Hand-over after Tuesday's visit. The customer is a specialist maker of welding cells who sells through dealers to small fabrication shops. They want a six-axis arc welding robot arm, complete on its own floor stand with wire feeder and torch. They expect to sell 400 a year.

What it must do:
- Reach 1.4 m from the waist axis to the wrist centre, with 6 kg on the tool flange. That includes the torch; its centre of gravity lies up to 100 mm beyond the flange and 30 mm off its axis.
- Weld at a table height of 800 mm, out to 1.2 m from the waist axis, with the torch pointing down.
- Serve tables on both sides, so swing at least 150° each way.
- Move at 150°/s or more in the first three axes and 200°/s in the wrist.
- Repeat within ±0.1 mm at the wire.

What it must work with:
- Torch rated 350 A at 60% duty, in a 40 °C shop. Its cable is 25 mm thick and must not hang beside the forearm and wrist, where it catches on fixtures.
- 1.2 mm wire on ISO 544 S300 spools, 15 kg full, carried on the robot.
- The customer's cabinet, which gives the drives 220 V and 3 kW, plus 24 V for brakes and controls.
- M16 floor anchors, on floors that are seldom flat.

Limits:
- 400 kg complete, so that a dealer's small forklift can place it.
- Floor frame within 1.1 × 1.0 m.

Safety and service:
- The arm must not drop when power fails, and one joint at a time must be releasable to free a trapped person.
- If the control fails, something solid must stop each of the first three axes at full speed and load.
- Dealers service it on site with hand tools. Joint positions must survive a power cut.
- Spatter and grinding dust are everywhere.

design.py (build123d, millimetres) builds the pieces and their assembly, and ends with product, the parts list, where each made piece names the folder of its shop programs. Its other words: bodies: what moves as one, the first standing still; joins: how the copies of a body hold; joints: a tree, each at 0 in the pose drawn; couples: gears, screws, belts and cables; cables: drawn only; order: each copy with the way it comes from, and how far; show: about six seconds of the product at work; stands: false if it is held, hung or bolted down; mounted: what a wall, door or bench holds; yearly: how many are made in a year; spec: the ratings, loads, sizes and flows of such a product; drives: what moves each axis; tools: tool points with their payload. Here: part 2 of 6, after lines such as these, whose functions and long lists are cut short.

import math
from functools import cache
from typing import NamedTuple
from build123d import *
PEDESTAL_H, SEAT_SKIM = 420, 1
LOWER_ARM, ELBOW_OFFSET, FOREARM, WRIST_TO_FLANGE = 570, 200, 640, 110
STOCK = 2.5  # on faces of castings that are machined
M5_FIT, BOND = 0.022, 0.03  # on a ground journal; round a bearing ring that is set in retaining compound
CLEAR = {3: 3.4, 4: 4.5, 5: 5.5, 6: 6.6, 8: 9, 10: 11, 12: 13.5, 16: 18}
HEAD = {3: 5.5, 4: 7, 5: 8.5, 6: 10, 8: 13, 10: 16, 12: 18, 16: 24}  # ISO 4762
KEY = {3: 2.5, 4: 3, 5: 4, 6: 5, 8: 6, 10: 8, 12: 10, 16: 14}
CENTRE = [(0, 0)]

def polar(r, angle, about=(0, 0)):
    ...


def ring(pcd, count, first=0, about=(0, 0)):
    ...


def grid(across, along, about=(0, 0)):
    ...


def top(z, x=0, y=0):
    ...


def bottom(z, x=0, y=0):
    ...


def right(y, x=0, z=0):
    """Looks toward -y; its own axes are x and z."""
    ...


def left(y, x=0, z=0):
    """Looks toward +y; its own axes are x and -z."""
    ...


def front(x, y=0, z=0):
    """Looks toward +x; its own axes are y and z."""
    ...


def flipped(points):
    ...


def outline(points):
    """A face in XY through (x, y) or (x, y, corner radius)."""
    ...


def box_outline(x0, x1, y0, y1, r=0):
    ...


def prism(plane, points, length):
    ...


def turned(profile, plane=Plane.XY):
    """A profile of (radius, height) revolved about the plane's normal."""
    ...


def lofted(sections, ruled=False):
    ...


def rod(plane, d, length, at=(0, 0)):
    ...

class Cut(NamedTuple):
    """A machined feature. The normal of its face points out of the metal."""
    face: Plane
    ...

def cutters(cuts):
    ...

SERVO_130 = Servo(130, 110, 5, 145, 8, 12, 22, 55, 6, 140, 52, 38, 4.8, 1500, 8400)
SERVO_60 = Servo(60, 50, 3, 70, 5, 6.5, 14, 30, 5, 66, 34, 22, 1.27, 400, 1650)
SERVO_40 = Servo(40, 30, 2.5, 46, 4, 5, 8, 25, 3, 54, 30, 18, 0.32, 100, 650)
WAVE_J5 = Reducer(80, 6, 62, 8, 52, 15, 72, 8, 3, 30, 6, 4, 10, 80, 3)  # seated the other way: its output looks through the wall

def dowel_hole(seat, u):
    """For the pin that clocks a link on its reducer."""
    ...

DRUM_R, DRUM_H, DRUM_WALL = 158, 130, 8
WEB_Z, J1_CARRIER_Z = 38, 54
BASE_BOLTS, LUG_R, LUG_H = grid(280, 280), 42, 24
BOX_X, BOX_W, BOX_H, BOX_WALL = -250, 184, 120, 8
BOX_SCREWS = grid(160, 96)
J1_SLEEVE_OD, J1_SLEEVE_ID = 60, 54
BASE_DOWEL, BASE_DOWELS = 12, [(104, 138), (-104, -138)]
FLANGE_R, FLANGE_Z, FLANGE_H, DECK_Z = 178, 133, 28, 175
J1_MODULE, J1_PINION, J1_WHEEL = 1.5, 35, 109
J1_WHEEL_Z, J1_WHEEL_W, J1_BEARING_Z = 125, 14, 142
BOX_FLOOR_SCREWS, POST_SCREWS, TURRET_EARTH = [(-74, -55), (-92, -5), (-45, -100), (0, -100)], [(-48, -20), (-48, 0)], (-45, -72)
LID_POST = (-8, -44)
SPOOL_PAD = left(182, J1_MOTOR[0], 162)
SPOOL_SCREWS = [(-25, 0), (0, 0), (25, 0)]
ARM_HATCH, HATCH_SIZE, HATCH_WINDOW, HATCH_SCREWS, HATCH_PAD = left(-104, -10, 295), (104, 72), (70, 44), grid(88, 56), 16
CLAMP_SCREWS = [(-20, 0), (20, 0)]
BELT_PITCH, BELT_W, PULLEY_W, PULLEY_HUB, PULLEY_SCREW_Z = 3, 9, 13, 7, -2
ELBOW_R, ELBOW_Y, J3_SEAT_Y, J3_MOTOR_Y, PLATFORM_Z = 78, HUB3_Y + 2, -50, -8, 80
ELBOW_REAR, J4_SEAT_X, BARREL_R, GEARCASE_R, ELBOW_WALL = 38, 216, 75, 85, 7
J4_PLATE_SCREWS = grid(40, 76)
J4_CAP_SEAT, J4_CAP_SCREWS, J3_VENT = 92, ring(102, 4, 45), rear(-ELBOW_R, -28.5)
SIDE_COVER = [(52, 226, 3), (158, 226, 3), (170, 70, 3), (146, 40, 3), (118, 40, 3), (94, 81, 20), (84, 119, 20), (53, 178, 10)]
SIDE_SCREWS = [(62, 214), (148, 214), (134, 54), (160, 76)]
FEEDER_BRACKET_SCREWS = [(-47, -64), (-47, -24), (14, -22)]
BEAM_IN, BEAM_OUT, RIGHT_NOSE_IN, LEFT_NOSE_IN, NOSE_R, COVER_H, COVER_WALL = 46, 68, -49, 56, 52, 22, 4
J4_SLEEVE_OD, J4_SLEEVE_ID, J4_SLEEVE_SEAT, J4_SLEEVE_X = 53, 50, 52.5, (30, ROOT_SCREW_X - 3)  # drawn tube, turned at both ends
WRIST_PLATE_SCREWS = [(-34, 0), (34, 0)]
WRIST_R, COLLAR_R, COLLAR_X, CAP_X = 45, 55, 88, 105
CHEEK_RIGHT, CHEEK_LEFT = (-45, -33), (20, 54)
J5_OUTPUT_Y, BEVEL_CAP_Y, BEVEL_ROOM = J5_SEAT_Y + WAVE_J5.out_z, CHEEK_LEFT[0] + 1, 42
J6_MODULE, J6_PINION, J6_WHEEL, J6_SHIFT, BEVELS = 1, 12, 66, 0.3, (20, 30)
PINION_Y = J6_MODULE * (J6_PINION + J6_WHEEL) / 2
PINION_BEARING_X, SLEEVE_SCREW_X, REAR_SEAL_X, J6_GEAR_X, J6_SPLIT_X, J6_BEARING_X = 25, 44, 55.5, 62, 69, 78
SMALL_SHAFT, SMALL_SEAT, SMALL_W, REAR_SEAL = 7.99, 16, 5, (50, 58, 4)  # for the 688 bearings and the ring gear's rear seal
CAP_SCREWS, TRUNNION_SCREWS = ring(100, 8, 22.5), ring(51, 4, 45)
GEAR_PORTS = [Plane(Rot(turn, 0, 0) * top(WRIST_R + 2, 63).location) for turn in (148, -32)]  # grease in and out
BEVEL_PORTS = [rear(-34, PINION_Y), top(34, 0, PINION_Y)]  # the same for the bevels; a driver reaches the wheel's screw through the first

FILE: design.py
WRIST_CUTS = {
    "collar face": Cut(front(COLLAR_X), CENTRE, 2 * COLLAR_R + 6, 4, "flat", 70),
    "J6 bearing seat": Cut(front(COLLAR_X), CENTRE, 90, COLLAR_X - J6_BEARING_X, "bore", 70),
    "inner ring relief": Cut(front(J6_BEARING_X), CENTRE, 80, 1, "mill", 70),
    "gear room": Cut(front(J6_BEARING_X - 1), CENTRE, 74, J6_BEARING_X - REAR_SEAL_X - 6, "mill", 47),
    "rear seal seat": Cut(front(REAR_SEAL_X + 5), CENTRE, REAR_SEAL[1], 5, "bore", 47),
    "cable bore": Cut(front(REAR_SEAL_X), CENTRE, REAR_SEAL[0] + 2, 13.5, "mill", 47),
    "pinion bearing seat": Cut(front(COLLAR_X), [(PINION_Y, 0)], SMALL_SEAT, COLLAR_X - PINION_BEARING_X, "mill"),
    "bevel hub hole": Cut(front(PINION_BEARING_X), [(PINION_Y, 0)], 14.25, 6),
    "cap screws": Cut(front(COLLAR_X), CAP_SCREWS, 4, 7.5, "tap"),
    "right face": Cut(right(CHEEK_RIGHT[0], 10), CENTRE, (110, 90), 4, "flat"),
    "J5 output seat": Cut(right(CHEEK_RIGHT[0]), CENTRE, WAVE_J5.out, J5_OUTPUT_Y - CHEEK_RIGHT[0], "bore"),
    "J5 output screws": Cut(right(J5_OUTPUT_Y), WAVE_J5.output_screws(), CLEAR[4], 11),
    "J5 dowel": dowel_hole(right(J5_OUTPUT_Y), WAVE_J5),
    "left face": Cut(left(CHEEK_LEFT[1], 20), CENTRE, (130, 90), 4, "flat"),
    "bevel room": Cut(left(CHEEK_LEFT[1]), CENTRE, BEVEL_ROOM, CHEEK_LEFT[1] - BEVEL_CAP_Y + 3, "bore", 34),
    "bevel cap face": Cut(right(BEVEL_CAP_Y), CENTRE, 62, 4, "flat"),
    "J5 screw face": Cut(left(CHEEK_RIGHT[1]), CENTRE, 38.6, 4, "flat"),
    "trunnion screws": Cut(left(CHEEK_LEFT[1]), TRUNNION_SCREWS, CLEAR[4], CHEEK_LEFT[1] - BEVEL_CAP_Y),
    "sleeve screw": Cut(left(CHEEK_LEFT[1], SLEEVE_SCREW_X), CENTRE, 4, 8, "tap through"),
    **{f"grease port {k}": Cut(port, CENTRE, 8, depth, "tap through") for k, (port, depth) in enumerate(zip(GEAR_PORTS + BEVEL_PORTS, (11, 11, 14, 14)), 1)},
}


@cache
def wrist_casting():
    face = COLLAR_X + STOCK
    with BuildPart() as wrist:
        add(turned([(0, 48), (WRIST_R - 0.5, 48, 5), (WRIST_R - 0.5, 68, 8), (COLLAR_R, 79, 6), (COLLAR_R, face), (0, face)], front(0)))
        add(prism(right(CHEEK_RIGHT[1]), [(-36, -36, 35.9), (30, -36, 40), (62, -26), (62, 26), (30, 36, 40), (-36, 36, 35.9)], CHEEK_RIGHT[1] - CHEEK_RIGHT[0] + STOCK))
        add([rod(left(CHEEK_RIGHT[1] - 1), 37, 1 + STOCK), rod(left(BEVEL_CAP_Y - STOCK), 60, STOCK)])
        add(prism(left(CHEEK_LEFT[0]), [(-34, -34, 33.9), (24, -34, 40), (78, -15), (78, 15), (24, 34, 40), (-34, 34, 33.9)], CHEEK_LEFT[1] - CHEEK_LEFT[0] + STOCK))
        add([turned([(0, -7), (9, -7), (8, 0, 1), (0, 0)], port) for port in GEAR_PORTS])
        add([turned([(0, 42), (23.5, 42), (23.5, REAR_SEAL_X + 7.5), (35, REAR_SEAL_X + 7.5), (35, face + 1), (0, face + 1)], front(0)), rod(left(CHEEK_LEFT[0] - 3), 34, 42)], mode=Mode.SUBTRACT)
    return wrist.part


def make_wrist_housing():
    with BuildPart() as wrist:
        add(wrist_casting())
        add(cutters(WRIST_CUTS), mode=Mode.SUBTRACT)
    return wrist.part


# ---------------------------------------------------------------- connector box, behind the base; z = 0 on the base
LID_H, LID_WALL, LID_SIZE = 55, 5, (BOX_W / 2 + 2, BOX_H / 2 + 1)  # half its length and width
SOCKETS, SOCKET_SCREWS = [(-22, -27), (-22, 27)], grid(83, 32)  # size 10B bulkhead housings
BOARD_AT, BOARD_SIZE, BOARD_HOLES, BOARD_POST, BOARD_STANDOFF = (48, 0), (56, 76), grid(48, 68), 8, 20
# The board faces a hatch beside the sockets: cell and fuses are changed through it with the cabinet on, and no lead is moved
BATTERY_AT, BATTERY_WINDOW, BATTERY_SCREWS = (56, 0), (44, 56), grid(48, 68, (60, 0))
BOARD_POSTS = [(BOARD_AT[0] + x, BOARD_AT[1] + y) for x, y in BOARD_HOLES]
LID_CUTS = {
    "joint face": Cut(bottom(0), CENTRE, (BOX_W + 16, BOX_H + 24), 4, "flat"),
    "board posts": Cut(bottom(LID_H - LID_WALL - BOARD_POST), BOARD_POSTS, 12, 4, "flat"),
    "board screws": Cut(bottom(LID_H - LID_WALL - BOARD_POST), BOARD_POSTS, 3, 7, "tap"),
    "socket face": Cut(top(LID_H), CENTRE, (BOX_W + 16, BOX_H + 24), 4, "flat"),
    "screw holes": Cut(top(LID_H), BOX_SCREWS, CLEAR[5], LID_H),
    "counterbores": Cut(top(LID_H), BOX_SCREWS, 10, 20, "mill"),
    "socket screws": Cut(top(LID_H), [(x + u, y + v) for x, y in SOCKETS for u, v in SOCKET_SCREWS], 4, 7, "tap through"),
    "hatch screws": Cut(top(LID_H), BATTERY_SCREWS, 4, 7, "tap through"),
}


@cache
def connector_box_skin():
    w, h = LID_SIZE
    with BuildPart() as box:
        extrude(top(-STOCK) * outline(box_outline(-w, w, -h, h, 10)), LID_H + STOCK + 1.5, taper=1.2)
        windows = [(p, 30, 17) for p in SOCKETS] + [(BATTERY_AT, BATTERY_WINDOW[0] / 2, BATTERY_WINDOW[1] / 2)]
        add([lofted([(top(z, *p), box_outline(-a - s, a + s, -b - s, b + s, 4)) for z, s in ((LID_H - LID_WALL, 0), (LID_H + 2, 0.4))], True) for p, a, b in windows], mode=Mode.SUBTRACT)
    return box.part


@cache
def connector_box_casting():
    w, h = LID_SIZE
    with BuildPart() as box:
        add(connector_box_skin())
        room = extrude(top(-STOCK) * outline(box_outline(LID_WALL - w, w - LID_WALL, LID_WALL - h, h - LID_WALL, 6)), LID_H - LID_WALL + STOCK, taper=1.5, mode=Mode.PRIVATE)
        posts = [turned([(0, LID_H - LID_WALL - BOARD_POST - 1.5), (4.2, LID_H - LID_WALL - BOARD_POST - 1.5), (5, LID_H), (0, LID_H)], top(0, *p)) for p in BOARD_POSTS]
        corners = [lofted([(top(z, x * 1.09, y * 1.15), box_outline(-r, r, -r, r, 7)) for z, r in ((-STOCK, 13.5), (LID_H, 15))], True) for x, y in BOX_SCREWS]
        add(room.cut(*posts, *corners), mode=Mode.SUBTRACT)
    return box.part


def make_connector_box():
    with BuildPart() as box:
        add(connector_box_casting())
        add(cutters(LID_CUTS), mode=Mode.SUBTRACT)
    return box.part


# ---------------------------------------------------------------- gears and turned pieces unless said
BACKLASH = 0.06


def tooth(module, teeth, shift=0.0, backlash=BACKLASH):
    """(radius, half angle) along one flank, from root to tip; 20 degree involute."""
    alpha, pitch = math.radians(20), module * teeth / 2
    base, root, tip = pitch * math.cos(alpha), pitch + module * (shift - 1.25), pitch + module * (1 + shift)
    involute = lambda r: math.tan(a := math.acos(min(base / r, 1))) - a
    half = (module * (math.pi / 2 + 2 * shift * math.tan(alpha)) - backlash) / (2 * pitch) + involute(pitch)
    start = max(base, root)
    return [(r, half - involute(r)) for r in ([root] if root < base else []) + [start + (tip - start) * k / 3 for k in range(4)]]


def tooth_gaps(module, teeth, z0, z1, shift=0.0):
    """The ring that the hob takes out of a blank; a tooth stands on +x."""
    flank, edges = tooth(module, teeth, shift), []
    at = lambda k, side, r, a: Vector(*polar(r, 360 * k / teeth + side * math.degrees(a)), z0)
    for k in range(teeth):
        rise, fall = [at(k, -1, *p) for p in flank], [at(k, 1, *p) for p in flank[::-1]]
        edges += [Edge.make_line(*rise[:2])] * (len(flank) > 4) + [Edge.make_three_point_arc(rise[-4], rise[-3], rise[-1]), Edge.make_line(rise[-1], fall[0]), Edge.make_three_point_arc(fall[0], fall[2], fall[3])]
        edges += [Edge.make_line(*fall[-2:])] * (len(flank) > 4) + [Edge.make_line(fall[-1], at(k + 1, -1, *flank[0]))]
    return Solid.extrude(Face(Wire.make_circle(flank[-1][0] + 2, top(z0)), [Wire(edges)]), (0, 0, z1 - z0))


def tip_r(module, teeth, shift=0.0):
    return module * (teeth / 2 + 1 + shift)


def lathe_piece(profile, cuts=None, less=()):
    with BuildPart() as piece:
        with BuildSketch(Plane.XZ):
            add(outline(profile))
        revolve(axis=Axis.Z)
        if cuts or less:
            add(cutters(cuts or {}) + list(less), mode=Mode.SUBTRACT)
    return piece.part


def flat_on(r, z0, z1, turn=0):
    """A set screw's flat on a shaft's +x side, or turned from there."""
    return Cut(Plane((*polar(r - FLAT_DEPTH, turn), (z0 + z1) / 2), (0, 0, 1), (*polar(1, turn), 0)), CENTRE, (z1 - z0, 40), 2, "flat")


def keyseat(z):
    """For a 2 x 2 key whose middle is at z, on the +x side of an 8 mm shaft."""
    return Cut(Plane((SMALL_JOURNAL - KEY_SEAT, 0, z), (0, 0, 1), (1, 0, 0)), CENTRE, (BEVEL_KEY_L, BEVEL_KEY), 2, "keyseat")


def seal_groove(z):
    """(radius of its floor, from, to), for the 39 x 1.5 O-ring on a spigot in the bevels' room."""
    return BEVEL_ROOM / 2 - 1.2, z - 1, z + 1


def groove_ring(r, z0, z1):
    return turned(box_outline(r, r + 2, z0, z1))


FLAT_DEPTH, BEVEL_KEY, BEVEL_KEY_L, KEY_SEAT = 0.5, 2, 8, 1.2
J1_JOURNAL, SLIM_JOURNAL, SMALL_JOURNAL = (80 + M5_FIT) / 2, (60 + M5_FIT) / 2, SMALL_SHAFT / 2
# Profiles are (radius, height): the outside from the bottom up, then the inside from the top down.
r = J1_SLEEVE_OD / 2
J1_SLEEVE = [(r - 0.5, WEB_Z), (r + 0.04, WEB_Z + 1), (r + 0.04, J1_CARRIER_Z), (32, J1_CARRIER_Z), (32, J1_CARRIER_Z + 3), (r - 0.05, J1_CARRIER_Z + 3), (r - 0.05, DECK_Z), (r - 1, DECK_Z + 2),
             (J1_SLEEVE_ID / 2 + 1, DECK_Z + 2), (J1_SLEEVE_ID / 2, DECK_Z + 1), (J1_SLEEVE_ID / 2, WEB_Z + 1), (J1_SLEEVE_ID / 2 + 1, WEB_Z)]
r, z = tip_r(J1_MODULE, J1_WHEEL), J1_WHEEL_Z + J1_WHEEL_W
J1_WHEEL_PROFILE = [(38, J1_WHEEL_Z - 2.5), (38, J1_WHEEL_Z), (r, J1_WHEEL_Z), (r, z), (42.5, z), (42.5, J1_BEARING_Z), (J1_JOURNAL, J1_BEARING_Z), (J1_JOURNAL, J1_BEARING_Z + 9.5), (39.5, J1_BEARING_Z + 10),
                    (32, J1_BEARING_Z + 10), (32, J1_WHEEL_Z - 2.5)]
J1_WHEEL_SCREWS = ring(104, 6)
J1_WHEEL_CUTS = {"screw holes": Cut(top(z), J1_WHEEL_SCREWS, CLEAR[5], J1_WHEEL_W), "counterbores": Cut(top(z), J1_WHEEL_SCREWS, 10, 5.5, "mill")}
J1_PINION_L, J1_PINION_W, KEYWAY_TO = 49.5, 21.5, 2.8
r = tip_r(J1_MODULE, J1_PINION)
J1_PINION_PROFILE = [(r, 0), (r, J1_PINION_W), (18, J1_PINION_W), (18, J1_PINION_L - 0.5), (17.5, J1_PINION_L), (11.5, J1_PINION_L), (11, J1_PINION_L - 0.5), (11, 0)]
J4_INPUT_X, J4_BELT_X, J4_SHAFT_SCREWS = J4_SEAT_X - 44, 58, ring(69, 6)
J4_SHOULDER = J4_BELT_X + PULLEY_W / 2 + PULLEY_HUB
J4_SHAFT = [(29.5, ELBOW_REAR), (SLIM_JOURNAL, ELBOW_REAR + 0.5), (SLIM_JOURNAL, J4_SHOULDER), (30.7, J4_SHOULDER), (30.7, J4_INPUT_X - 8), (40, J4_INPUT_X - 8), (40, J4_INPUT_X), (29.98, J4_INPUT_X), (29.98, J4_INPUT_X + 2), (27.5, J4_INPUT_X + 2), (27.5, ELBOW_REAR)]
J4_SHAFT_CUTS = {"screw holes": Cut(top(J4_INPUT_X), J4_SHAFT_SCREWS, CLEAR[4], 8), "flat": flat_on(30, J4_BELT_X + 4, J4_BELT_X + 13),
                 "second flat": flat_on(30, J4_BELT_X + 4, J4_BELT_X + 13, -90)}
# The cap carries the shaft's rear bearing and guards its end. Two jack screws draw it off, and a worn belt comes out through its seat.
x, r, J4_BUSH_SEAT = ELBOW_REAR, J4_CAP_SEAT / 2 - 0.02, 58
J4_CAP = [(55.5, x - 7), (56, x - 6.5), (56, x), (r, x), (r, x + 9.5), (r - 0.5, x + 10), (39.5, x + 10), (39 + BOND / 2, x + 9.5), (39 + BOND / 2, x), (36.5, x), (36.5, x - 2.5),
          (J4_BUSH_SEAT / 2, x - 2.5), (J4_BUSH_SEAT / 2, x - 7)]
J4_CAP_CUTS = {"screw holes": Cut(bottom(x - 7), J4_CAP_SCREWS, CLEAR[4], 7), "jack holes": Cut(bottom(x - 7), ring(102, 2), 4, 7, "tap through")}
# The sleeve keeps the cables off that shaft. Its front end sits against a shoulder in the forearm; its rear end runs 0.4 clear in the cap's bush, whose flared lip covers its edge.
r, (x0, x1), bore = J4_SLEEVE_SEAT / 2 - BOND, J4_SLEEVE_X, J4_SLEEVE_ID / 2
J4_SLEEVE = [(r - 0.4, x0), (r, x0 + 0.4), (r, x0 + 12), (J4_SLEEVE_OD / 2, x0 + 13), (J4_SLEEVE_OD / 2, x1 - 14), (r, x1 - 13), (r, x1 - 0.4), (r - 0.4, x1), (bore, x1), (bore, x0)]
r, J4_BUSH_BORE = J4_BUSH_SEAT / 2 - BOND, J4_SLEEVE_SEAT + 0.8
J4_BUSH = [(31, x - 15), (32, x - 14), (32, x - 7), (r, x - 7), (r, x - 1.5), (r - 0.5, x - 1), (J4_BUSH_BORE / 2 + 0.5, x - 1), (J4_BUSH_BORE / 2, x - 1.5), (J4_BUSH_BORE / 2, x0 - 0.5),
           (bore - 0.5, x0 - 0.5), (bore - 0.5, x - 10.5), (bore, x - 12.5), (bore + 1.5, x - 14.2), (bore + 3.5, x - 15)]
# The torch cable runs in a guard tube, and the wrist's leads outside it. A slit rubber ring in the sleeve's front end holds the tube and grips each lead.
GUARD_OD, GUARD_ID, GUARD_X, LEAD_RING_L, LEAD_R = 32, 27, (22, 280), 28, 20.5
r, bore, (x0, x1) = GUARD_OD / 2, GUARD_ID / 2, GUARD_X
GUARD = [(r - 0.6, x0), (r, x0 + 0.6), (r, x1 - 0.6), (r - 0.6, x1), (bore + 1, x1), (bore, x1 - 3), (bore, x0 + 3), (bore + 1, x0)]
# The bevels' room is closed by the trunnion and the bevel cap, each with an O-ring; four through screws draw both on to the cheek.
BELT_Y, TRUNNION_END, BUSH_Y, BUSH_L = 77, BEAM_OUT + 1.5, BEVEL_CAP_Y - 4.5, 6
r, y, INPUT_BEARING_Y = BEVEL_ROOM / 2 - 0.02, CHEEK_LEFT[1], TRUNNION_END - 2 - SMALL_W
TRUNNION = [(r - 0.5, y - 5), (r, y - 4.5), (r, y), (29.5, y), (SLIM_JOURNAL, y + 0.5), (SLIM_JOURNAL, BEAM_OUT), (32, BEAM_OUT), (32, TRUNNION_END), (7, TRUNNION_END), (7, TRUNNION_END - 2),
            ((SMALL_SEAT + BOND) / 2, TRUNNION_END - 2), ((SMALL_SEAT + BOND) / 2, y + 3), (17, y + 3), (17, y - 5)]
TRUNNION_CUTS = {"screw holes": Cut(top(TRUNNION_END), TRUNNION_SCREWS, CLEAR[4], TRUNNION_END - y), "counterbores": Cut(top(TRUNNION_END), TRUNNION_SCREWS, 7.5, 4, "mill")}
BEVEL_RINGS_Y, y = (y - 2.5, BEVEL_CAP_Y + 3), BEVEL_CAP_Y
BEVEL_CAP = [(29.5, y - 6), (30, y - 5.5), (30, y), (r, y), (r, y + 5.5), (r - 0.5, y + 6), (0, y + 6), (0, y - 6)]
BEVEL_CAP_CUTS = {"bush seat": Cut(top(y + 6), CENTRE, 10, y + 6 - BUSH_Y, "mill"), "wheel's room": Cut(top(y + 6), CENTRE, 34, y + 6 - BUSH_Y - BUSH_L, "mill", 9.5),
                  "screws": Cut(bottom(y - 6), TRUNNION_SCREWS, 4, 6, "tap through")}
# Each bevel is keyed, and an end screw clamps it against a spacer and its bearing. The spacers are ground to suit, for 0.02 of play in the mesh.
SPACER_W, BEVEL_HUB, BEVEL_PLAY = 2, 13.5, 0.02
SPACER = [(5.25, 0), (5.25, SPACER_W), (4.05, SPACER_W), (4.05, 0)]
BEVEL_ENDS = {BEVELS[0]: (11.2, INPUT_BEARING_Y - SPACER_W - PINION_Y), BEVELS[1]: (11, PINION_BEARING_X - SPACER_W)}  # of each bore, from the apex
BEVEL_KEYS = PINION_Y + sum(BEVEL_ENDS[BEVELS[0]]) / 2, sum(BEVEL_ENDS[BEVELS[1]]) / 2  # along the input shaft and the pinion shaft
y, PULLEY_SEAT_Y = PINION_Y + BEVEL_ENDS[BEVELS[0]][0], BELT_Y + 2.5
J6_SHAFT = [(2.7, BUSH_Y + 0.5), (2.99, BUSH_Y + 0.8), (2.99, y - 2), (5, y - 2), (5, y), (SMALL_JOURNAL, y), (SMALL_JOURNAL, PULLEY_SEAT_Y - 0.8), (3.7, PULLEY_SEAT_Y - 0.5), (0, PULLEY_SEAT_Y - 0.5), (0, BUSH_Y + 0.5)]
PULLEY_KEY_Y = BELT_Y + PULLEY_SCREW_Z - 1
J6_SHAFT_CUTS = {"pulley's keyseat": keyseat(PULLEY_KEY_Y), "keyseat": keyseat(BEVEL_KEYS[0]), "end screw": Cut(top(PULLEY_SEAT_Y - 0.5), CENTRE, 4, 10, "tap")}
r, x0, x1 = tip_r(J6_MODULE, J6_PINION, J6_SHIFT), BEVEL_ENDS[BEVELS[1]][0] + 0.5, PINION_BEARING_X + SMALL_W
J6_PINION_PROFILE = [(3.7, x0), (SMALL_JOURNAL, x0 + 0.3), (SMALL_JOURNAL, x1), (4.495, x1), (4.495, J6_GEAR_X), (r, J6_GEAR_X), (r, J6_BEARING_X - 1), (0, J6_BEARING_X - 1), (0, x0)]
J6_PINION_CUTS = {"keyseat": keyseat(BEVEL_KEYS[1]), "end screw": Cut(bottom(x0), CENTRE, 4, 10, "tap")}
# This sleeve carries the pinion's needle bearing and holds its ball bearing down. With its set screw out, shaft, sleeve and bearings come out as one.
NEEDLE_BEARING_BORE = 9  # shaft diameter, inside the needles
NEEDLE_BEARING_OD = 13  # outside diameter, once pressed in
NEEDLE_BEARING_L = 10  # width
NEEDLE_BEARING_NEEDLE = 1.5  # needle diameter
NEEDLE_BEARING_N = 17  # needles
NEEDLE_BEARING_WALL = 0.5  # cup wall
r, x, bore = SMALL_SEAT / 2 - 0.01, J6_GEAR_X - 1, NEEDLE_BEARING_OD / 2 - 0.01
BEARING_SLEEVE = [(r - 0.3, x1), (r, x1 + 0.3), (r, x), (bore + 0.3, x), (bore, x - 0.3), (bore, x - NEEDLE_BEARING_L - 0.5), (5.5, x - NEEDLE_BEARING_L - 0.5), (5.5, x1)]
BEARING_SLEEVE_CUTS = {"flat": flat_on(SMALL_SEAT / 2, SLEEVE_SCREW_X - 3, SLEEVE_SCREW_X + 3)}
# The ring gear is a scissor gear. Its front half is doweled and screwed to the flange. The rear half turns on that half's journal behind a circlip, and six springs, each between
# a pin and the end of a slot, press it on the pinion's other flank with 2.2 N m: more than torch and cable ask, so the mesh has no play. The teeth keep 0.12 of backlash,
# which takes 0.16 of run-out from the quench. The rear half is meshed first, with its springs slack; the flange is then turned on by one tooth and pushed home.
r, x, journal, J6_HALF_W = tip_r(J6_MODULE, J6_WHEEL, -J6_SHIFT), J6_SPLIT_X, REAR_SEAL[0] / 2, 6
J6_BORE, J6_GEAR_SCREWS, J6_GEAR_DOWEL, TOOL_SCREWS = 44, ring(52, 6, 30), [(26, 0)], ring(58, 6)
CIRCLIP_GROOVE, CIRCLIP_T, CIRCLIP_B, CIRCLIP_LUG = 47, 2, 5.1, 6.9  # DIN 471, 50 x 2
J6_GROOVE = CIRCLIP_GROOVE / 2, x - J6_HALF_W - 2.15, x - J6_HALF_W
SPRING_D, SPRING_WIRE, SPRING_COILS, SPRING_FREE, SPRING_L = 2.8, 0.5, 12, 12, 9  # 4.4 N a mm, 13 N as fitted

SPRINGS, SPRING_R, SPRING_SLOT, SPRING_PIN, SPRING_PIN_L = 6, 27.5, (15, 3), 2, 6
SPRING_SEAT = (SPRING_SLOT[0] - SPRING_SLOT[1]) / 2 + math.sqrt(SPRING_SLOT[1] ** 2 - SPRING_D ** 2) / 2  # from the slot's middle
J6_TAKE_UP = math.degrees(4 * BACKLASH / (J6_MODULE * J6_WHEEL))  # by this the halves stand turned against each other
SPRING_PIN_AT = SPRING_R, SPRING_L + SPRING_PIN / 2 - SPRING_SEAT
SPRING_PINS = ring(2 * math.hypot(*SPRING_PIN_AT), SPRINGS, math.degrees(math.atan2(SPRING_PIN_AT[1], SPRING_R)) - J6_TAKE_UP)
J6_WHEEL_PROFILE = [(journal - 0.7, 47), (journal, 49), (journal, x), (r, x), (r, J6_BEARING_X), (30, J6_BEARING_X), (30, J6_BEARING_X + 2.5), (29.5, J6_BEARING_X + 3), (J6_BORE / 2, J6_BEARING_X + 3), (J6_BORE / 2, 47)]
J6_WHEEL_CUTS = {"screws": Cut(top(J6_BEARING_X + 3), J6_GEAR_SCREWS, 3, 7, "tap"), "dowel": Cut(top(J6_BEARING_X + 3), J6_GEAR_DOWEL, 3.1, 4.5, "ream"),
                 "spring pins": Cut(bottom(x), flipped(SPRING_PINS), SPRING_PIN, SPRING_PIN_L / 2 + 0.5)}
x0, x1, bore = x - J6_HALF_W + 0.05, x - 0.05, journal + 0.02
J6_HALF = [(r, x0), (r, x1), (bore + 0.3, x1), (bore, x1 - 0.3), (bore, x0)]
J6_HALF_CUTS = {f"spring slot {k + 1}": Cut(Plane((*polar(SPRING_R, turn), x - SPRING_SLOT[1] - 0.1), (*polar(1, turn + 90), 0), (0, 0, 1)), CENTRE, SPRING_SLOT, SPRING_SLOT[1] + 0.1, "keyseat")
                for k, turn in enumerate(range(0, 360, 360 // SPRINGS))}
# The tool's face: a pilot of 70 h7, a bore of 44, six M4 and a 4 mm dowel on a circle of 58. ISO 9409-1 has no flange that leaves the torch cable this bore.
r, x, TOOL_PILOT = 34.98, J6_BEARING_X + 13, 70
FLANGE = [(29.5, x - 9.9), (30, x - 9.4), (30, x), (r, x), (r, WRIST_TO_FLANGE - 1), (r - 0.6, WRIST_TO_FLANGE), (J6_BORE / 2 + 0.5, WRIST_TO_FLANGE), (J6_BORE / 2, WRIST_TO_FLANGE - 0.5), (J6_BORE / 2, x - 9.9)]
FLANGE_DOWEL = [polar(29, 15)]
FLANGE_CUTS = {"screw holes": Cut(bottom(x - 9.9), J6_GEAR_SCREWS, CLEAR[3], WRIST_TO_FLANGE - x + 6.2), "gear dowel": Cut(bottom(x - 9.9), J6_GEAR_DOWEL, 3, 4.5, "ream"),
               "counterbores": Cut(top(WRIST_TO_FLANGE), J6_GEAR_SCREWS, 6, 4, "mill"), "tool screws": Cut(top(WRIST_TO_FLANGE), TOOL_SCREWS, 4, 9.5, "tap"), "dowel": Cut(top(WRIST_TO_FLANGE), FLANGE_DOWEL, 4, 5, "ream")}
# The cap bears on the bearing's outer ring, and so squeezes its gasket by a fifth.
GASKET_T = 1
x0 = COLLAR_X + 0.8 * GASKET_T
WRIST_CAP = [(COLLAR_R, x0), (COLLAR_R, CAP_X - 0.5), (COLLAR_R - 0.5, CAP_X), (43, CAP_X), (42.5, CAP_X - 1), (42.5, x + 4), (41, x + 4), (41, x), (45, x), (45, x0)]
WRIST_CAP_CUTS = {"screw holes": Cut(top(CAP_X), CAP_SCREWS, CLEAR[4], CAP_X - COLLAR_X), "counterbores": Cut(top(CAP_X), CAP_SCREWS, 7.5, 7, "mill")}
# The black ring on the wrist: it insulates the torch from the arm. A recess and a dowel in each face put the torch back in one place.
ADAPTER_X, SENSOR_SEAT_X, SENSOR_PILOT, SENSOR_SCREWS, SENSOR_DOWEL = 136, 133, 76, ring(64, 6, 30), [polar(32, 15)]
x = CAP_X + 1
ADAPTER = [(55, x), (56, x + 1), (56, ADAPTER_X - 4), (52, ADAPTER_X), (SENSOR_PILOT / 2 + 0.5, ADAPTER_X), (SENSOR_PILOT / 2, ADAPTER_X - 0.5), (SENSOR_PILOT / 2, SENSOR_SEAT_X), (J6_BORE / 2, SENSOR_SEAT_X),
           (J6_BORE / 2, WRIST_TO_FLANGE), (TOOL_PILOT / 2, WRIST_TO_FLANGE), (TOOL_PILOT / 2, x + 0.5), (TOOL_PILOT / 2 + 0.5, x)]
# The liner keeps the torch cable off the ring gear and the flange
LINER = [(21.5, 45), (J6_BORE / 2 - 0.05, 45.5), (J6_BORE / 2 - 0.05, SENSOR_SEAT_X), (20, SENSOR_SEAT_X), (20, 46), (21, 45)]
ADAPTER_CUTS = {"screw holes": Cut(top(SENSOR_SEAT_X), TOOL_SCREWS, CLEAR[4], SENSOR_SEAT_X - WRIST_TO_FLANGE), "counterbores": Cut(top(SENSOR_SEAT_X), TOOL_SCREWS, 8, 14, "mill"),
                "sensor screws": Cut(top(SENSOR_SEAT_X), SENSOR_SCREWS, 4, 13.5, "tap"), "sensor dowel": Cut(top(SENSOR_SEAT_X), SENSOR_DOWEL, 4, 5, "ream"),
                "grip flutes": Cut(top(ADAPTER_X), ring(118, 12, 15), 10, 22, "mill"), "dowel": Cut(bottom(WRIST_TO_FLANGE), flipped(FLANGE_DOWEL), 4, 5, "ream")}
# The feeder is live with the welding current. Its screws pass the bracket in shouldered laminate bushes, under wide washers, and are tightened to 4 N m: 19 MPa on the shoulder.
FEEDER_BUSH, FEEDER_BUSH_FLANGE, FEEDER_WASHER = 10, 3, (18, 5.8, 1.6)
FEEDER_BUSH_PROFILE = [(11, -FEEDER_BUSH_FLANGE), (11, 0), (FEEDER_BUSH / 2, 0), (FEEDER_BUSH / 2, 8.5), (FEEDER_BUSH / 2 - 0.5, 9), (3.2, 9), (3.2, -FEEDER_BUSH_FLANGE)]
del r, x, y, z, x0, x1, bore, journal


def make_j1_sleeve():
    return lathe_piece(J1_SLEEVE)


def make_j1_wheel():
    return lathe_piece(J1_WHEEL_PROFILE, J1_WHEEL_CUTS, [tooth_gaps(J1_MODULE, J1_WHEEL, J1_WHEEL_Z - 1, J1_WHEEL_Z + J1_WHEEL_W + 1)])


def make_j1_pinion():
    keyway = prism(top(-1), box_outline(0, SERVO_130.shaft / 2 + KEYWAY_TO, -SERVO_130.key / 2, SERVO_130.key / 2), J1_PINION_L + 2)
    return lathe_piece(J1_PINION_PROFILE, less=[keyway, tooth_gaps(J1_MODULE, J1_PINION, -1, J1_PINION_W + 1)])


def make_j4_hollow_shaft():
    return lathe_piece(J4_SHAFT, J4_SHAFT_CUTS)


def make_j4_bearing_cap():
    return lathe_piece(J4_CAP, J4_CAP_CUTS)


def make_trunnion():
    return lathe_piece(TRUNNION, TRUNNION_CUTS, [groove_ring(*seal_groove(BEVEL_RINGS_Y[0]))])


def make_j6_input_shaft():
    return lathe_piece(J6_SHAFT, J6_SHAFT_CUTS)


def make_j6_pinion_shaft():
    return lathe_piece(J6_PINION_PROFILE, J6_PINION_CUTS, [tooth_gaps(J6_MODULE, J6_PINION, J6_GEAR_X, J6_BEARING_X, J6_SHIFT)])


def make_j6_ring_gear():
    return lathe_piece(J6_WHEEL_PROFILE, J6_WHEEL_CUTS, [groove_ring(*J6_GROOVE), tooth_gaps(J6_MODULE, J6_WHEEL, J6_GEAR_X - 1, J6_BEARING_X + 1, -J6_SHIFT)])


def make_j6_rear_gear():
    return lathe_piece(J6_HALF, J6_HALF_CUTS, [tooth_gaps(J6_MODULE, J6_WHEEL, J6_GEAR_X - 1, J6_SPLIT_X + 1, -J6_SHIFT)])


def make_tool_flange():
    return lathe_piece(FLANGE, FLANGE_CUTS)


def make_wrist_cap():
    return lathe_piece(WRIST_CAP, WRIST_CAP_CUTS)


def make_bevel_cap():
    return lathe_piece(BEVEL_CAP, BEVEL_CAP_CUTS, [groove_ring(*seal_groove(BEVEL_RINGS_Y[1]))])


def make_bevel_spacer():
    return lathe_piece(SPACER)


def make_j6_bearing_sleeve():
    return lathe_piece(BEARING_SLEEVE, BEARING_SLEEVE_CUTS)


def make_torch_insulator():
    return lathe_piece(ADAPTER, ADAPTER_CUTS)


def make_wrist_liner():
    return lathe_piece(LINER)


def tube(d, wall, length):
    with BuildPart() as piece:
        with BuildSketch():
            Circle(d / 2)
            Circle(d / 2 - wall, mode=Mode.SUBTRACT)
        extrude(amount=length)
    return piece.part


def make_j4_sleeve():
    return lathe_piece(J4_SLEEVE)


def make_j4_sleeve_bush():
    return lathe_piece(J4_BUSH)


def make_j4_guard_tube():
    return lathe_piece(GUARD)


def make_j6_gear_spring():
    return tube(SPRING_D, SPRING_WIRE, SPRING_L)


def make_feeder_bush():
    return lathe_piece(FEEDER_BUSH_PROFILE)


# ---------------------------------------------------------------- sheet and plate
class Panel(NamedTuple):
    """One flat of a sheet piece. A fold is (start, end, angle, panel): it lies to the left of that edge, with its x along it."""
    points: list
    holes: list = []  # (x, y, diameter), or (x, y, width, length along x, angle) for a slot, with a corner radius after them for a window
    tapped: list = []  # (x, y, thread)
    folds: list = []


class Sheet(NamedTuple):
    thickness: float
    panel: Panel
    radius: float = 0


def fold_place(start, end):
    return Pos(*start) * Rot(0, 0, math.degrees(math.atan2(end[1] - start[1], end[0] - start[0])))


def panels(sheet, panel=None, at=Location()):
    """Each flat with its place in the folded piece."""
    panel = panel or sheet.panel
    yield panel, at
    for start, end, angle, child in panel.folds:
        axis = sheet.thickness + sheet.radius if angle > 0 else -sheet.radius
        yield from panels(sheet, child, at * fold_place(start, end) * Pos(0, 0, axis) * Rot(angle, 0, 0) * Pos(0, 0, -axis))


def sheet_piece(sheet):
    solids = []
    for panel, at in panels(sheet):
        with BuildSketch() as flat:
            add(outline(panel.points))
            for x, y, d, *slot in panel.holes + panel.tapped:
                with Locations((x, y)):
                    if slot[2:]:
                        RectangleRounded(slot[0], d, slot[2], slot[1], mode=Mode.SUBTRACT)
                    elif slot:
                        SlotOverall(slot[0], d, slot[1], mode=Mode.SUBTRACT)
                    else:
                        Circle(d / 2, mode=Mode.SUBTRACT)
        solids.append(at * Solid.extrude(flat.sketch.face(), (0, 0, sheet.thickness)))
        for start, end, angle, _ in panel.folds:
            edge = Plane.XZ * outline(box_outline(0, math.dist(start, end), 0, sheet.thickness))
            axis = Axis((0, 0, sheet.thickness + sheet.radius), (1, 0, 0)) if angle > 0 else Axis((0, 0, -sheet.radius), (-1, 0, 0))
            solids.append(at * fold_place(start, end) * Solid.revolve(edge, abs(angle), axis))
    with BuildPart() as piece:
        add(solids)
    return piece.part


def sheet_cuts(sheet):
    return {k: Cut(Plane(at).offset(sheet.thickness), [(x, y)], d, sheet.thickness, "tap through")
            for k, (at, (x, y, d)) in enumerate((at, hole) for panel, at in panels(sheet) for hole in panel.tapped)}


def sized(points, *size):
    return [(x, y, *size) for x, y in points]


# The cable box on the turret, its floor on z = 0.
CB_T, CB_REAR, CB_FRONT, CB_RIGHT, CB_LEFT, CB_H = 3, -124, 25, -172, 32, 128
CB_CORNER = 21  # the side folds stop short of the rear wall's lip, for the brake's punch
x0, y0, y1, h = CB_REAR + 2 * CB_T, CB_RIGHT + 2 * CB_T, CB_LEFT - 2 * CB_T, CB_H - 2 * CB_T
CB_CLAMP, CB_CLAMP_TURN, CB_CLIP, CB_GLAND = (62, 97), -35, (-19, 115), (-140, 64)  # on the side plate (x, z), and in the rear wall (y, z)
CB_CLIP_TURN, CLIP_SCREWS = 20, [(0, 0), (-40, 0)]  # the clip hangs low and leans, so that the sleeve has room to turn back with J2
# The junction block has a sealed box of its own, which stands in a window of the rear wall with its lid outside
JUNCTION_AT, JUNCTION_SIZE, JUNCTION_X, JUNCTION_SCREWS = (-43, 63), (106, 90), (-146, -68), grid(121, 64)  # y, z
CB_LID_SCREWS = [(x0 + 11, -105), (x0 + 11, -20), (-50, y1 - 11)]  # into weld nuts, as the clamp's screws
side_plate = Panel([(0, 0), (CB_FRONT - x0 - CB_CORNER, 0), (CB_FRONT - x0 + 5, 1), (CB_FRONT - x0 + 5, h, 3), (-10, h, 3), (-69, 92, 3), (-67, 46, 3)],
                   [(CB_FRONT - x, z - 2 * CB_T, 7) for x, z in (*(polar(u, CB_CLAMP_TURN, CB_CLAMP) for u, _ in CLAMP_SCREWS), *(polar(u, 90 + CB_CLIP_TURN, CB_CLIP) for u, _ in CLIP_SCREWS))])
rear_lip = Panel(box_outline(0, y1 - y0 - 32, 0, 18), [(y - y0 - 8, x - x0, 6) for x, y in CB_LID_SCREWS[:2]])
rear_wall = Panel(box_outline(0, y1 - y0 - 2, 0, h - 2 * CB_T), [(CB_GLAND[0] - y0 - 1, CB_GLAND[1] - 2 * CB_T, 25.2)]
                  + [(JUNCTION_AT[0] + u - y0 - 1, JUNCTION_AT[1] + v - 2 * CB_T, CLEAR[4]) for u, v in JUNCTION_SCREWS]
                  + [(JUNCTION_AT[0] - y0 - 1, JUNCTION_AT[1] - 2 * CB_T, JUNCTION_SIZE[1] + 1, JUNCTION_SIZE[0] + 1, 0, 5)],
                  folds=[((7, h - 2 * CB_T), (y1 - y0 - 25, h - 2 * CB_T), 90, rear_lip)])
w = -34 - x0 - CB_CORNER
left_lip = Panel(box_outline(0, w, 0, 18), [(x - x0 - CB_CORNER, y1 - y, 6) for x, y in CB_LID_SCREWS[2:]])
left_wall = Panel([(-CB_CORNER - 2, 1), (0, 0), (w, 0), (w, h - 2 * CB_T), (-CB_CORNER - 2, h - 2 * CB_T)], folds=[((0, h - 2 * CB_T), (w, h - 2 * CB_T), 90, left_lip)])
CABLE_BOX = Sheet(CB_T, Panel([(x0, y0), (CB_FRONT, y0), (CB_FRONT, -34, 3), (-34, -34, 10), (-34, y1), (x0, y1)], sized([*BOX_FLOOR_SCREWS, *POST_SCREWS, TURRET_EARTH], CLEAR[6]) + sized([LID_POST], CLEAR[4]),
                              folds=[((x0, y0 + 1), (x0, y1 - 1), 90, rear_wall), ((x0 + CB_CORNER, y1), (-34, y1), 90, left_wall), ((CB_FRONT, y0), (x0 + CB_CORNER, y0), 90, side_plate)]), CB_T)
CABLE_BOX_LID = Sheet(2.5, Panel([(CB_REAR - 2, CB_RIGHT), (CB_FRONT, CB_RIGHT, 0), (CB_FRONT, CB_LEFT, 20), (CB_REAR - 2, CB_LEFT, 3)], sized([*CB_LID_SCREWS, LID_POST], CLEAR[4]),
                               folds=[((-66, CB_RIGHT), (CB_REAR - 2, CB_RIGHT), -90, Panel([(0, 0), (-64 - CB_REAR, 0), (-64 - CB_REAR, 24, 2), (20, 24, 2)]))]), 2.5)
del x0, y0, y1, h, w
HARNESS_PORT = (122, 138)
ELBOW_COVER = Sheet(2.5, Panel(SIDE_COVER, sized(SIDE_SCREWS, CLEAR[5]) + [(*HARNESS_PORT, 32.2)]))
FEEDER_SCREWS, VALVE_SCREWS = grid(80, 30, (-140, -46)), [(-24, 103), (-8, 103)]
# The live feeder stands on a laminate plate, which is sawn and drilled so that no edge is charred
INSULATOR_AT, INSULATOR_SIZE, INSULATOR_T = (-140, -46), (116, 56), 5
INSULATOR_CUTS = {"holes": Cut(top(INSULATOR_T), [(x - INSULATOR_AT[0], y - INSULATOR_AT[1]) for x, y in FEEDER_SCREWS], FEEDER_BUSH + 0.2, INSULATOR_T)}
FEEDER_BRACKET = Sheet(5, Panel([(-212, -78, 4), (24, -78), (24, -10, 4), (-212, -10, 4)], sized(FEEDER_BRACKET_SCREWS, CLEAR[6]) + sized(FEEDER_SCREWS, FEEDER_BUSH + 0.2),
                                folds=[((24, -78), (-62, -78), 90, Panel([(0, 0), (86, 0), (86, 20, 3), (0, 22, 3)], [(24 - x, z - PLATFORM_Z - 10, CLEAR[4]) for x, z in VALVE_SCREWS]))]), 5)
SPOOL_AT = (-55, 455)  # x, z on the turret
# The wire leaves the spool upward, into a coupler that this bracket holds over the spool's rear edge
WIRE_FOOT, WIRE_SCREWS, WIRE_COUPLER = (-217, 487), [(0, 10), (0, 30)], (63, 14)  # x, z on the spool bracket; along the shelf, and its thread
WIRE_BRACKET = Sheet(3, Panel([(-15, 0, 4), (15, 0, 4), (15, 47), (-15, 47)], sized(WIRE_SCREWS, CLEAR[6]),
                              folds=[((-15, 47), (15, 47), 90, Panel([(0, 0), (30, 0), (30, 78, 6), (0, 78, 6)], [(15, WIRE_COUPLER[0], WIRE_COUPLER[1] + 0.2)]))]), 3)
x, z = SPOOL_PAD.origin.X, SPOOL_PAD.origin.Z
SPOOL_BRACKET = Sheet(8, Panel([(x - 40, z - 12, 4), (x + 40, z - 12, 4), (SPOOL_AT[0] + 45, SPOOL_AT[1] + 32, 30), (-221, 553, 2), (-271, 483, 2), (SPOOL_AT[0] - 38, SPOOL_AT[1] - 32, 20)],
                               [(x + u, z, CLEAR[8]) for u, _ in SPOOL_SCREWS] + [(*SPOOL_AT, CLEAR[12])], [(WIRE_FOOT[0] + u, WIRE_FOOT[1] + v, 6) for u, v in WIRE_SCREWS]))
del x, z
# Motor plates; their slots let each motor slide 3 in or out
BELT_TRAVEL = 6
J4_MOTOR_PLATE = Sheet(6, Panel(box_outline(-32, 32, -47, 47, 6), [(0, 0, SERVO_60.pilot + 0.3)] + sized(J4_PLATE_SCREWS, CLEAR[5], CLEAR[5] + BELT_TRAVEL, 90), sized(ring(SERVO_60.pcd, 4, 45), 5)))
WRIST_MOTOR_PLATE = Sheet(5, Panel(box_outline(-43.5, 43.5, -22, 32, 10), [(0, 0, SERVO_40.pilot + 0.3)] + sized(WRIST_PLATE_SCREWS, CLEAR[4], CLEAR[4] + BELT_TRAVEL, 0), sized(ring(SERVO_40.pcd, 4, 45), 4)))
WRIST_GASKET = Sheet(GASKET_T, Panel(box_outline(-COLLAR_R, COLLAR_R, -COLLAR_R, COLLAR_R, COLLAR_R), [(0, 0, 90.4)] + sized(CAP_SCREWS, CLEAR[4])))
CONDUIT_SCREWS, CONDUIT_H = [(-27, 0), (27, 0)], 38  # of the sleeve's clamp, and its middle under the hatch
ARM_HATCH_PLATE = Sheet(3, Panel(box_outline(-HATCH_SIZE[0] / 2, HATCH_SIZE[0] / 2, -HATCH_SIZE[1] / 2, HATCH_SIZE[1] / 2, 8), sized(HATCH_SCREWS, CLEAR[5]) + sized(CONDUIT_SCREWS, CLEAR[6])))
BATTERY_HATCH = Sheet(2, Panel(box_outline(28, 90, -40, 40, 5), sized(BATTERY_SCREWS, CLEAR[4])))


def make_cable_box():
    return sheet_piece(CABLE_BOX)


def make_cable_box_lid():
    return sheet_piece(CABLE_BOX_LID)


def make_elbow_cover():
    return sheet_piece(ELBOW_COVER)


def make_feeder_bracket():
    return sheet_piece(FEEDER_BRACKET)


def make_feeder_insulator():
    with BuildPart() as plate:
        with BuildSketch():
            Rectangle(*INSULATOR_SIZE)
        extrude(amount=INSULATOR_T)
        add(cutters(INSULATOR_CUTS), mode=Mode.SUBTRACT)
    return plate.part


def make_arm_hatch():
    return sheet_piece(ARM_HATCH_PLATE)


def make_battery_hatch():
    return sheet_piece(BATTERY_HATCH)


def make_wire_bracket():
    return sheet_piece(WIRE_BRACKET)


def make_wrist_gasket():
    return sheet_piece(WRIST_GASKET)


def make_spool_bracket():
    return sheet_piece(SPOOL_BRACKET)


def make_j4_motor_plate():
    return sheet_piece(J4_MOTOR_PLATE)


def make_wrist_motor_plate():
    return sheet_piece(WRIST_MOTOR_PLATE)


# ---------------------------------------------------------------- pedestal, a MAG weldment
TOP_W, TOP_T, FRAME_W, TUBE, TUBE_WALL, TUBE_R, FOOT_T, PANEL_T = 800, 15, 780, 90, 4, 6, 20, 3
FOOT_W, FOOT_L, FOOT_X, FOOT_Y, FOOT_SCREW = 165, 285, 328, 352, (45, -96)
FOOT_ANCHOR = (-56, 102)  # for an M16 floor anchor, inside the frame
FRAME_H = PEDESTAL_H - TOP_T - FOOT_T
RAIL = (FRAME_W - TUBE) / 2
LOW_RAIL, HIGH_RAIL = FOOT_T + TUBE / 2, PEDESTAL_H - TOP_T - TUBE / 2
BEARER_Y = 215  # two more rails under the base
PEDESTAL_TOP = Sheet(TOP_T, Panel(box_outline(-TOP_W / 2, TOP_W / 2, -TOP_W / 2, TOP_W / 2, 3), sized(BASE_BOLTS, CLEAR[16])))
# After welding, the top is skimmed flat under the base, and reamed for the base's two dowels
SEAT = top(TOP_T - SEAT_SKIM)
PEDESTAL_CUTS = {"drum's seat": Cut(SEAT, CENTRE, 2 * DRUM_R + 10, 2, "flat"), "lugs' seats": Cut(SEAT, BASE_BOLTS + ring(352, 4, 45), 2 * LUG_R + 12, 2, "flat"),
                 "box's seat": Cut(top(TOP_T - SEAT_SKIM, 0, 216), CENTRE, (BOX_W + 14, 192), 2, "flat"), "dowels": Cut(SEAT, [(y, -x) for x, y in BASE_DOWELS], BASE_DOWEL, TOP_T - SEAT_SKIM, "ream")}
BOLT_PAD = Sheet(FOOT_T, Panel(box_outline(-25, 25, -25, 25, 5), tapped=[(0, 0, 16)]))  # under the top
FOOT = Sheet(FOOT_T, Panel(box_outline(-FOOT_W / 2, FOOT_W / 2, -FOOT_L / 2, FOOT_L / 2, 15), [(*FOOT_ANCHOR, CLEAR[16])], [(*FOOT_SCREW, 16)]))
FRONT_PANEL = Sheet(PANEL_T, Panel(box_outline(-FRAME_W / 2, FRAME_W / 2, 0, FRAME_H)))


def square_tube(length):
    with BuildPart() as piece:
        with BuildSketch():
            RectangleRounded(TUBE, TUBE, TUBE_R)
            RectangleRounded(TUBE - 2 * TUBE_WALL, TUBE - 2 * TUBE_WALL, TUBE_R - TUBE_WALL, mode=Mode.SUBTRACT)
        extrude(amount=length / 2, both=True)
    return piece.part


def make_side_rail():
    return square_tube(FRAME_W)


def make_cross_rail():
    return square_tube(FRAME_W - 2 * TUBE)


def make_leg():
    return square_tube(FRAME_H - 2 * TUBE)


def make_pedestal_top():
    with BuildPart() as plate:
        add(sheet_piece(PEDESTAL_TOP))
        add(cutters(PEDESTAL_CUTS), mode=Mode.SUBTRACT)
    return plate.part


def make_bolt_pad():
    return sheet_piece(BOLT_PAD)


def make_foot():
    return sheet_piece(FOOT)


def make_front_panel():
    return sheet_piece(FRONT_PANEL)


# ---------------------------------------------------------------- brake and battery board
BOARD_T, CELL_HOLDER_PEGS = 1.6, [(-11.5, 23.25), (-23.5, -23.25)]
BOARD_ROWS = [27 - 3.96 * k for k in range(9)]  # a row for each pin of the brakes' inlet
BOARD_PLUGS = {"J1": (-3, BOARD_ROWS[4]), "J2": (22, BOARD_ROWS[1]), "J3": (22, BOARD_ROWS[6]), "J4": (-1, -27)}  # six brake lines in; out to J1 and J2, and to J3 to J6; encoders' backup


def make_battery_board():
    return sheet_piece(Sheet(BOARD_T, Panel(box_outline(-BOARD_SIZE[0] / 2, BOARD_SIZE[0] / 2, -BOARD_SIZE[1] / 2, BOARD_SIZE[1] / 2), sized(BOARD_HOLES, 3.2) + sized(CELL_HOLDER_PEGS, 2.6))))


# ---------------------------------------------------------------- bought parts, to their catalogue sizes
def joined(solids, less=()):
    with BuildPart() as piece:
        add(list(solids))
        if less:
            add(list(less), mode=Mode.SUBTRACT)
    return piece.part


def hexagon(plane, across_flats, length):
    return prism(plane, ring(across_flats / math.cos(math.pi / 6), 6), length)


@cache
def cap_screw(d, length):
    r = HEAD[d] / 2
    return joined([turned([(0, -length), (d / 2, -length), (d / 2, 0), (r, 0), (r, 0.9 * d), (r - 0.1 * d, d), (0, d)])], [hexagon(top(0.45 * d), KEY[d], d)])


@cache
def set_screw(d, length):
    return joined([rod(bottom(0), d, length)], [hexagon(bottom(0), d / 2, length / 2)])


@cache
def pin(d, length):
    """ISO 2338, m6; it stands on z = 0."""
    r, end = d / 2 + (0.01 if d >= 10 else 0.005), 0.1 * d
    return joined([turned([(0, 0), (r - end, 0), (r, end), (r, length - end), (r - end, length), (0, length)])])


DIAMOND_LAND, DIAMOND_FLANK, DIAMOND_G6 = 0.2, 30, 0.01  # the lands' width, in diameters; the flanks' angle to the line through both lands; the head's undersize


def diamond_pin(d, length):
    """A locating pin on z = 0: a round shank, m6, and a head, g6, that is relieved to two lands. It bears along y and gives way along x"""
    r, half, end = (d - DIAMOND_G6) / 2, length / 2, 0.1 * d
    edge, slope = DIAMOND_LAND * d / 2, math.tan(math.radians(DIAMOND_FLANK))
    waist = edge + math.sqrt(r ** 2 - edge ** 2) * slope
    with BuildPart() as locator:
        add(turned([(0, half), (r, half), (r, length - end), (r - end, length), (0, length)]))
        with BuildSketch(top(half)):
            Polygon((waist, 0), (0, waist / slope), (-waist, 0), (0, -waist / slope))
        extrude(amount=half, mode=Mode.INTERSECT)
        add(pin(d, half))
    return locator.part


@cache
def hex_nut(d, across_flats, height):
    return joined([hexagon(top(0), across_flats, height)], [rod(top(0), d, height)])


@cache
def o_ring(bore, cord):
    return joined([Solid.make_torus((bore + cord) / 2, cord / 2)])


@cache
def lip_seal(d, outer, width):
    """The lip is drawn as it lies on the shaft; the rubber case is 0.2 over its bore."""
    r, big = d / 2, outer / 2 + 0.1
    return lathe_piece([(big, 0), (big, width), (big - 1.5, width), (big - 1.5, 1.5), (r + 2.2, 1.5), (r + 2.2, width - 1), (r, width - 2), (r + 0.8, 1.5), (r + 0.8, 0)])


@cache
def bearing_ring(d, outer, width, inner):
    """The inner or the outer ring; the rolling parts are left to the inner one."""
    land, r, big, edge = (outer - d) / 7, d / 2, outer / 2, 0.04 * width
    if inner:
        return lathe_piece([(r, edge), (r + edge, 0), (r + land, 0), (r + land, 0.5), (big - land - 0.05, 0.5), (big - land - 0.05, width / 2 - 1), (big - land / 2 - 0.05, width / 2), (big - land - 0.05, width / 2 + 1),
                            (big - land - 0.05, width - 0.5), (r + land, width - 0.5), (r + land, width), (r + edge, width), (r, width - edge)])
    return lathe_piece([(big - edge, 0), (big, edge), (big, width - edge), (big - edge, width), (big - land, width), (big - land, width / 2 + 1), (big - land / 2, width / 2), (big - land, width / 2 - 1), (big - land, 0)])


J6_D = 60  # bore
J6_OD = 90  # outer diameter
J6_B = 13  # width
J6_PITCH = 74.2  # rollers' circle
J6_ROLLER = 4.9  # roller diameter, about


def make_j6_outer_ring():
    p, h, c = J6_PITCH / 2, J6_ROLLER * 0.707, J6_B / 2
    with BuildPart() as ring:
        with BuildSketch(Plane.XZ):
            with BuildLine():  # the V is the rollers' track
                Polyline((p + 0.25, 0), (J6_OD / 2, 0), (J6_OD / 2, J6_B), (p + 0.25, J6_B), (p + 0.25, c + h), (p + 0.25 + h, c), (p + 0.25, c - h), close=True)
            make_face()
        revolve(axis=Axis.Z)
        chamfer(ring.edges().filter_by(GeomType.CIRCLE).group_by(SortBy.RADIUS)[-1], J6_B * 0.05)
        with BuildSketch(Plane.XZ):  # the seam of the split ring
            with Locations((J6_OD / 2, c)):
                Rectangle(0.8, J6_B * 0.04)
        revolve(axis=Axis.Z, mode=Mode.SUBTRACT)
    return ring.part

def make_j6_inner_ring():
    p, h, c = J6_PITCH / 2, J6_ROLLER * 0.707, J6_B / 2
    with BuildPart() as ring:
        with BuildSketch(Plane.XZ):
            with BuildLine():  # the row of crossed rollers is drawn as one ridge on this ring
                Polyline((J6_D / 2, 0), (p - 0.25, 0), (p - 0.25, c - h), (p, c - h), (p + h, c), (p, c + h), (p - 0.25, c + h), (p - 0.25, J6_B), (J6_D / 2, J6_B), close=True)
            make_face()
        revolve(axis=Axis.Z)
        chamfer(ring.edges().filter_by(GeomType.CIRCLE).group_by(SortBy.RADIUS)[0], J6_B * 0.05)
    return ring.part


def make_needle_bearing_cup():
    with BuildPart() as cup:
        Cylinder(NEEDLE_BEARING_OD / 2, NEEDLE_BEARING_L)
        fillet(cup.edges().filter_by(GeomType.CIRCLE), 0.8 * NEEDLE_BEARING_WALL)  # drawn and rolled over
        Cylinder(NEEDLE_BEARING_OD / 2 - NEEDLE_BEARING_WALL, NEEDLE_BEARING_L - 2 * NEEDLE_BEARING_WALL, mode=Mode.SUBTRACT)
        Cylinder(NEEDLE_BEARING_BORE / 2 + 0.2 * NEEDLE_BEARING_NEEDLE, NEEDLE_BEARING_L, mode=Mode.SUBTRACT)  # the lips keep the cage in
    return Pos(0, 0, NEEDLE_BEARING_L / 2) * cup.part


def make_needle_bearing_needles():
    middle, room = (NEEDLE_BEARING_BORE + NEEDLE_BEARING_NEEDLE) / 2, NEEDLE_BEARING_L - 2 * NEEDLE_BEARING_WALL
    with BuildPart() as needles:
        Cylinder(middle + 0.25 * NEEDLE_BEARING_NEEDLE, room - 0.2)  # the cage
        Cylinder(middle - 0.2 * NEEDLE_BEARING_NEEDLE, room, mode=Mode.SUBTRACT)
        with PolarLocations(middle, NEEDLE_BEARING_N):
            Cylinder(NEEDLE_BEARING_NEEDLE / 2 - 0.01, room - 0.4 * NEEDLE_BEARING_NEEDLE - 0.6)
    return Pos(0, 0, NEEDLE_BEARING_L / 2) * needles.part


# AC servo motors: the flange's face is z = 0, the shaft points to +z and the plugs stand on +x.
def servo_shell(s, z, length):
    corner = s.flange / 2 - s.pcd / 2 * math.sqrt(0.5) + HEAD[s.screw] / 2 + 0.6
    a, b = s.flange / 2, s.flange / 2 - corner
    return prism(bottom(z), [p for i, j in ((1, 1), (-1, 1), (-1, -1), (1, -1)) for p in [(i * a, j * (b - 2)), (i * b, j * b, corner / 3), (i * (b - 2), j * a)][::i * j]], length)


def servo_plug(s, z, radius):
    """A socket with its keyed plug."""
    if s.flange < 100:
        return [prism(front(radius - 3, 0, z), box_outline(-0.14 * s.flange, 0.14 * s.flange, -7, 7, 2), s.flange / 2 - radius + 3 + plug_height(s))]
    return [prism(front(radius - 6, 0, z), box_outline(-17, 17, -17, 17, 4), s.flange / 2 - radius + 12), rod(front(s.flange / 2, 0, z), 28, 30), rod(front(s.flange / 2 + 9, 0, z), 33, 11),
            rod(left(-21, s.flange / 2 + plug_height(s), z), 30, 42)]


def plug_height(s):
    return {130: 38, 80: 16, 60: 14, 40: 7}[s.flange]


def plug_z(s):
    """Where the power plug and the encoder's plug stand."""
    return -0.62 * s.stator, -s.stator - s.brake - s.encoder / 2


@cache
def servo_stator(s):
    half = s.flange / 2
    return joined([prism(bottom(0), box_outline(-half, half, -half, half, 0.07 * s.flange), s.plate), servo_shell(s, -s.plate, s.stator - s.plate), rod(top(0), s.pilot - 0.03, s.pilot_length), *servo_plug(s, plug_z(s)[0], half)],
                  [rod(bottom(s.pilot_length), s.shaft + 4.1, 2 * s.stator), rod(bottom(-1.6 * s.plate), 0.5 * s.flange, s.stator - 2.8 * s.plate), *(rod(bottom(0), CLEAR[s.screw], s.plate, p) for p in ring(s.pcd, 4, 45))])


@cache
def servo_brake(s):
    return joined([servo_shell(s, -s.stator, s.brake)], [rod(bottom(0), s.shaft + 4.1, 300), rod(bottom(-s.stator - 0.2 * s.brake), 0.66 * s.flange, 0.2 * s.brake)])


@cache
def servo_encoder(s):
    z, r = -s.stator - s.brake, 0.34 * s.flange if s.flange > 70 else 0.46 * s.flange
    return joined([turned([(0, z), (r, z), (r - 0.5, z - s.encoder, 0.04 * s.flange), (0, z - s.encoder)]), *servo_plug(s, plug_z(s)[1], r)], [rod(bottom(z), 1.3 * r, 0.7 * s.encoder)])


KEYS = {2: (0.8, 1), 3: (1.2, 1.4), 5: (2, 2.3)}  # DIN 6885: how far a key of that width stands over its shaft, and the depth of the hub's keyway


def shaft_key(shaft, key, z0, z1):
    """In its seat on the shaft's +x side."""
    return prism(front(shaft / 2 + KEYS[key][0] - key), box_outline(0.005 - key / 2, key / 2 - 0.005, z0, z1, key / 2 - 0.1), key)


@cache
def servo_rotor(s):
    r, journal, back = s.shaft / 2 - 0.005, s.shaft / 2 + 2, -s.stator - s.brake
    discs = [(0.245 * s.flange, -1.6 * s.plate - 1, 1.2 * s.plate + 1 - s.stator), (0.32 * s.flange, -s.stator - 0.22 * s.brake, -s.stator - 0.38 * s.brake), (0.19 * s.flange, back - 0.3 * s.encoder, back - 0.4 * s.encoder)]
    profile = [(0, s.shaft_length), (r - 0.5, s.shaft_length), (r, s.shaft_length - 0.5), (r, s.pilot_length + 1), (journal, s.pilot_length + 1)]
    profile += [p for big, z0, z1 in discs for p in ((journal, z0), (big, z0), (big, z1), (journal, z1))][:-1] + [(0, discs[-1][2])]
    if s.flange < 70:
        return joined([turned(profile), shaft_key(s.shaft, s.key, 6, s.shaft_length - 1)])
    return joined([turned(profile), prism(front(r - 3), box_outline(-s.key / 2 + 0.005, s.key / 2 - 0.005, 10, s.shaft_length - 3, 2.9), 5.5)], [rod(bottom(s.shaft_length), 6, 16)])
